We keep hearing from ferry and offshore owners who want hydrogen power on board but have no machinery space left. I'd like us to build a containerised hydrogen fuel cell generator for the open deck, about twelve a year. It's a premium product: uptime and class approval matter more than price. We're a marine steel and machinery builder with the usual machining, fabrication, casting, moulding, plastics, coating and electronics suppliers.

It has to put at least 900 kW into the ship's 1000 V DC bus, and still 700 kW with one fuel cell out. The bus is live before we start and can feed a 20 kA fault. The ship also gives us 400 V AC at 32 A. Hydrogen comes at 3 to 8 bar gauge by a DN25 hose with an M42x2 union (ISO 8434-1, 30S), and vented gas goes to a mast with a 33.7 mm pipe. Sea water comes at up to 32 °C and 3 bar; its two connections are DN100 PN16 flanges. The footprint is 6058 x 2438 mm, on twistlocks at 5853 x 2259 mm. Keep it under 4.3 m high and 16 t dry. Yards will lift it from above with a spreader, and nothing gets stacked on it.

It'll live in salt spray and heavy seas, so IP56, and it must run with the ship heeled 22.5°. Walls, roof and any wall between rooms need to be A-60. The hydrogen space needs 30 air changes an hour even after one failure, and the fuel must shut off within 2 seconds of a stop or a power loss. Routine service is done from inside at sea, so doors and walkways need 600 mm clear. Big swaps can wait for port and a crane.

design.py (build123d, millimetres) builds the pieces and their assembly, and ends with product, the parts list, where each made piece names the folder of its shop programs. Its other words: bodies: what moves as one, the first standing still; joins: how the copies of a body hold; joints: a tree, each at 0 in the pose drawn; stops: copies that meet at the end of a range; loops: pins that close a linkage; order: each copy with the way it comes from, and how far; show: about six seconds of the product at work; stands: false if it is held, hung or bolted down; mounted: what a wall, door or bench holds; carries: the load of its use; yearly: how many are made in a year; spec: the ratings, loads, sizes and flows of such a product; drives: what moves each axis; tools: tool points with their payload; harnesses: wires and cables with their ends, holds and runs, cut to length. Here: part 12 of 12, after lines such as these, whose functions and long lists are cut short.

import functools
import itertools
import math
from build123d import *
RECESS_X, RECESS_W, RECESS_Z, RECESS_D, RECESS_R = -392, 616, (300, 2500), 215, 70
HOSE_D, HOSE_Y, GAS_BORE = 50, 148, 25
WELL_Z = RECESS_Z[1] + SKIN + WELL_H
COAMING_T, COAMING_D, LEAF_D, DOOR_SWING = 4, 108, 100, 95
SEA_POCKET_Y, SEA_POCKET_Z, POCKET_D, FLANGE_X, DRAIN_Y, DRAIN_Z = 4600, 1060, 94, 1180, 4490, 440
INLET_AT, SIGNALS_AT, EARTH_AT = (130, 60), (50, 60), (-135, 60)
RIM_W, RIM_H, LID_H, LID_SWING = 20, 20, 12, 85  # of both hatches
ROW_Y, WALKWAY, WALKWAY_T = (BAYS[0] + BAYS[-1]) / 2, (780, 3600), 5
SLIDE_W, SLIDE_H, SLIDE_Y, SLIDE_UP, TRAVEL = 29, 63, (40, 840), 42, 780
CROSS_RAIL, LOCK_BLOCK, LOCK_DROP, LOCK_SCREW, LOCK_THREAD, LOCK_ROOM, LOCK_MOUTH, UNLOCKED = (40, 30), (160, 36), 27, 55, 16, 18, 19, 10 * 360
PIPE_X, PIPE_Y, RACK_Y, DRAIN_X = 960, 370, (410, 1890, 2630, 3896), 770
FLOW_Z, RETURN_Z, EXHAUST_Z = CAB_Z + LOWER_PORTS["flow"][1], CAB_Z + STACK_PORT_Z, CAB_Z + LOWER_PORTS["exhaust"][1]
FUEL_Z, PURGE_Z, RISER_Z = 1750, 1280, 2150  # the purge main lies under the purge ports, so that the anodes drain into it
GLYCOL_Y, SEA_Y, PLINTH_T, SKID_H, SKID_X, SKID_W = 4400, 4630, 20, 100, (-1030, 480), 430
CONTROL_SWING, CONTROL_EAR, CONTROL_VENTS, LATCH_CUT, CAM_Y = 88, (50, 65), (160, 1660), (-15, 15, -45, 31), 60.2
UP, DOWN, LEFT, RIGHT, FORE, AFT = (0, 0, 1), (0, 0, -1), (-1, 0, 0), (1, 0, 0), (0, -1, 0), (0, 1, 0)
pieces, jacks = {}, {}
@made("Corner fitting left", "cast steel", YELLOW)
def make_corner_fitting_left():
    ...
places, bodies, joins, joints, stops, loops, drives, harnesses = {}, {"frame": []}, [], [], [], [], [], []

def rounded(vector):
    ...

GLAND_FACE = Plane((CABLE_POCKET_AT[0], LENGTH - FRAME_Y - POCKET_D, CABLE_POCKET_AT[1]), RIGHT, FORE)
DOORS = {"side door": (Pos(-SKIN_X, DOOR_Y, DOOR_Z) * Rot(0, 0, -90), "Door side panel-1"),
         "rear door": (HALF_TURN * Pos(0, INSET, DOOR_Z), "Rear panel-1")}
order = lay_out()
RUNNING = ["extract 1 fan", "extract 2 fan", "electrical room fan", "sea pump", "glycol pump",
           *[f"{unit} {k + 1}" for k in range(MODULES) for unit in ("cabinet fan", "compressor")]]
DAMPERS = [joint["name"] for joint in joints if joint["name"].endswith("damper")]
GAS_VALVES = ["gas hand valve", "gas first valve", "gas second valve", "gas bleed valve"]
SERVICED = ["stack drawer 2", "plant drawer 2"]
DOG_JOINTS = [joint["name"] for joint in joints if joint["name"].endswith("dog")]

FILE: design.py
product = {
    "name": "Containerised hydrogen fuel cell generator, 1000 kW",
    "yearly": 12,
    "pieces": pieces,
    "bodies": bodies,
    "joins": joins,
    "joints": sorted(joints, key=lambda joint: joint["on"] != "frame"),
    "stops": stops,
    "loops": loops,
    "drives": drives,
    "order": order,
    "harnesses": harnesses,
    "carries": [{"on": ["Walkway plate-1"], "newtons": 1500}],  # a fitter with his tools
    "stands": False,
    "mounted": [f"Corner fitting {hand}-{k}" for hand in ("left", "right") for k in (1, 2)],  # on the deck's twistlocks
    "show": [
        {"light": True, "seconds": 0.5},
        {"move": {**dict.fromkeys(RUNNING, 1080), "mixing valve": 45}, "seconds": 1.5, "steady": True},
        {"move": dict.fromkeys([*GAS_VALVES, *DAMPERS, "main breaker", "isolator", *DOG_JOINTS], 90), "seconds": 0.8},
        {"move": {**dict.fromkeys(DOORS, DOOR_SWING), **{f"{drawer} lock": UNLOCKED for drawer in SERVICED}, "control door latch": 90}, "seconds": 1.4},
        {"move": {**dict.fromkeys(SERVICED, TRAVEL), "control door": CONTROL_SWING, "strainer hatch": LID_SWING, "roof hatch": LID_SWING}, "seconds": 1.8},
    ],
    "spec": {
        "grams": 12500000,
        "volts": 1000, "amps": 1000, "hz": 0, "watts": 1000000, "ka": 25, "bil_kv": 8, "watts_lost": 1100000, "cooling": "water", "ip": "IP56",  # the output is direct current
        "hot": dict.fromkeys(["Exhaust main-1", "Exhaust riser-1", "Exhaust stack-1"], 75),  # the stacks' exhaust is moist air at their own temperature
        "mates": [["Output bar-1", "bar end 60"], ["Output bar-2", "bar end 60"], ["DIN rail-1", "DIN rail"], ["Control door-1", "22 mm hole"],
                  ["Power socket-1", "gland M40"], ["Bolt M12x40-1", "stud M12"], ["Stop button-1", "22 mm device"], ["Breaker block-1", "DIN foot"],
                  ["Gland plate-1", "gland hole M40", rounded(GLAND_FACE.from_local_coords(INLET_AT)), AFT], ["Inlet nipple-1", "M42x2"], ["Lifting block-1", "M48"],
                  ["Sea flange-1", "PCD 180"], ["Sea flange-2", "PCD 180"], ["Corner fitting left-1", "ISO 1161 twistlock"]],
        "loads": [{"on": "Lifting eye-1", "newtons": 35000, "way": UP},  # a quarter of the weight with coolant, under a spreader
                  {"in": "Fuel main-1", "bar": 9}, {"in": "Coolant flow main-1", "bar": 3}, {"in": "Tank shell-1", "bar": 1}],
        "flows": [{"of": "sea water", "bar": 3, "in": [FLANGE_X - 20, SEA_Y, FLOW_Z], "out": [FLANGE_X - 20, SEA_Y, RETURN_Z]},
                  {"of": "hydrogen", "bar": 8, "in": [RECESS_X, HOSE_Y, WELL_Z], "out": [PIPE_X, ROW_Y, FUEL_Z], "bore": 24,
                   "open": {"gas first valve": 0}, "shut": {"gas first valve": 90}}],
        "swap": {"pull": [-1, 0, 0], "grip": "Drawer handle-1", "release": "stack drawer 1 lock", "live": False, "tools": True},
    },
}
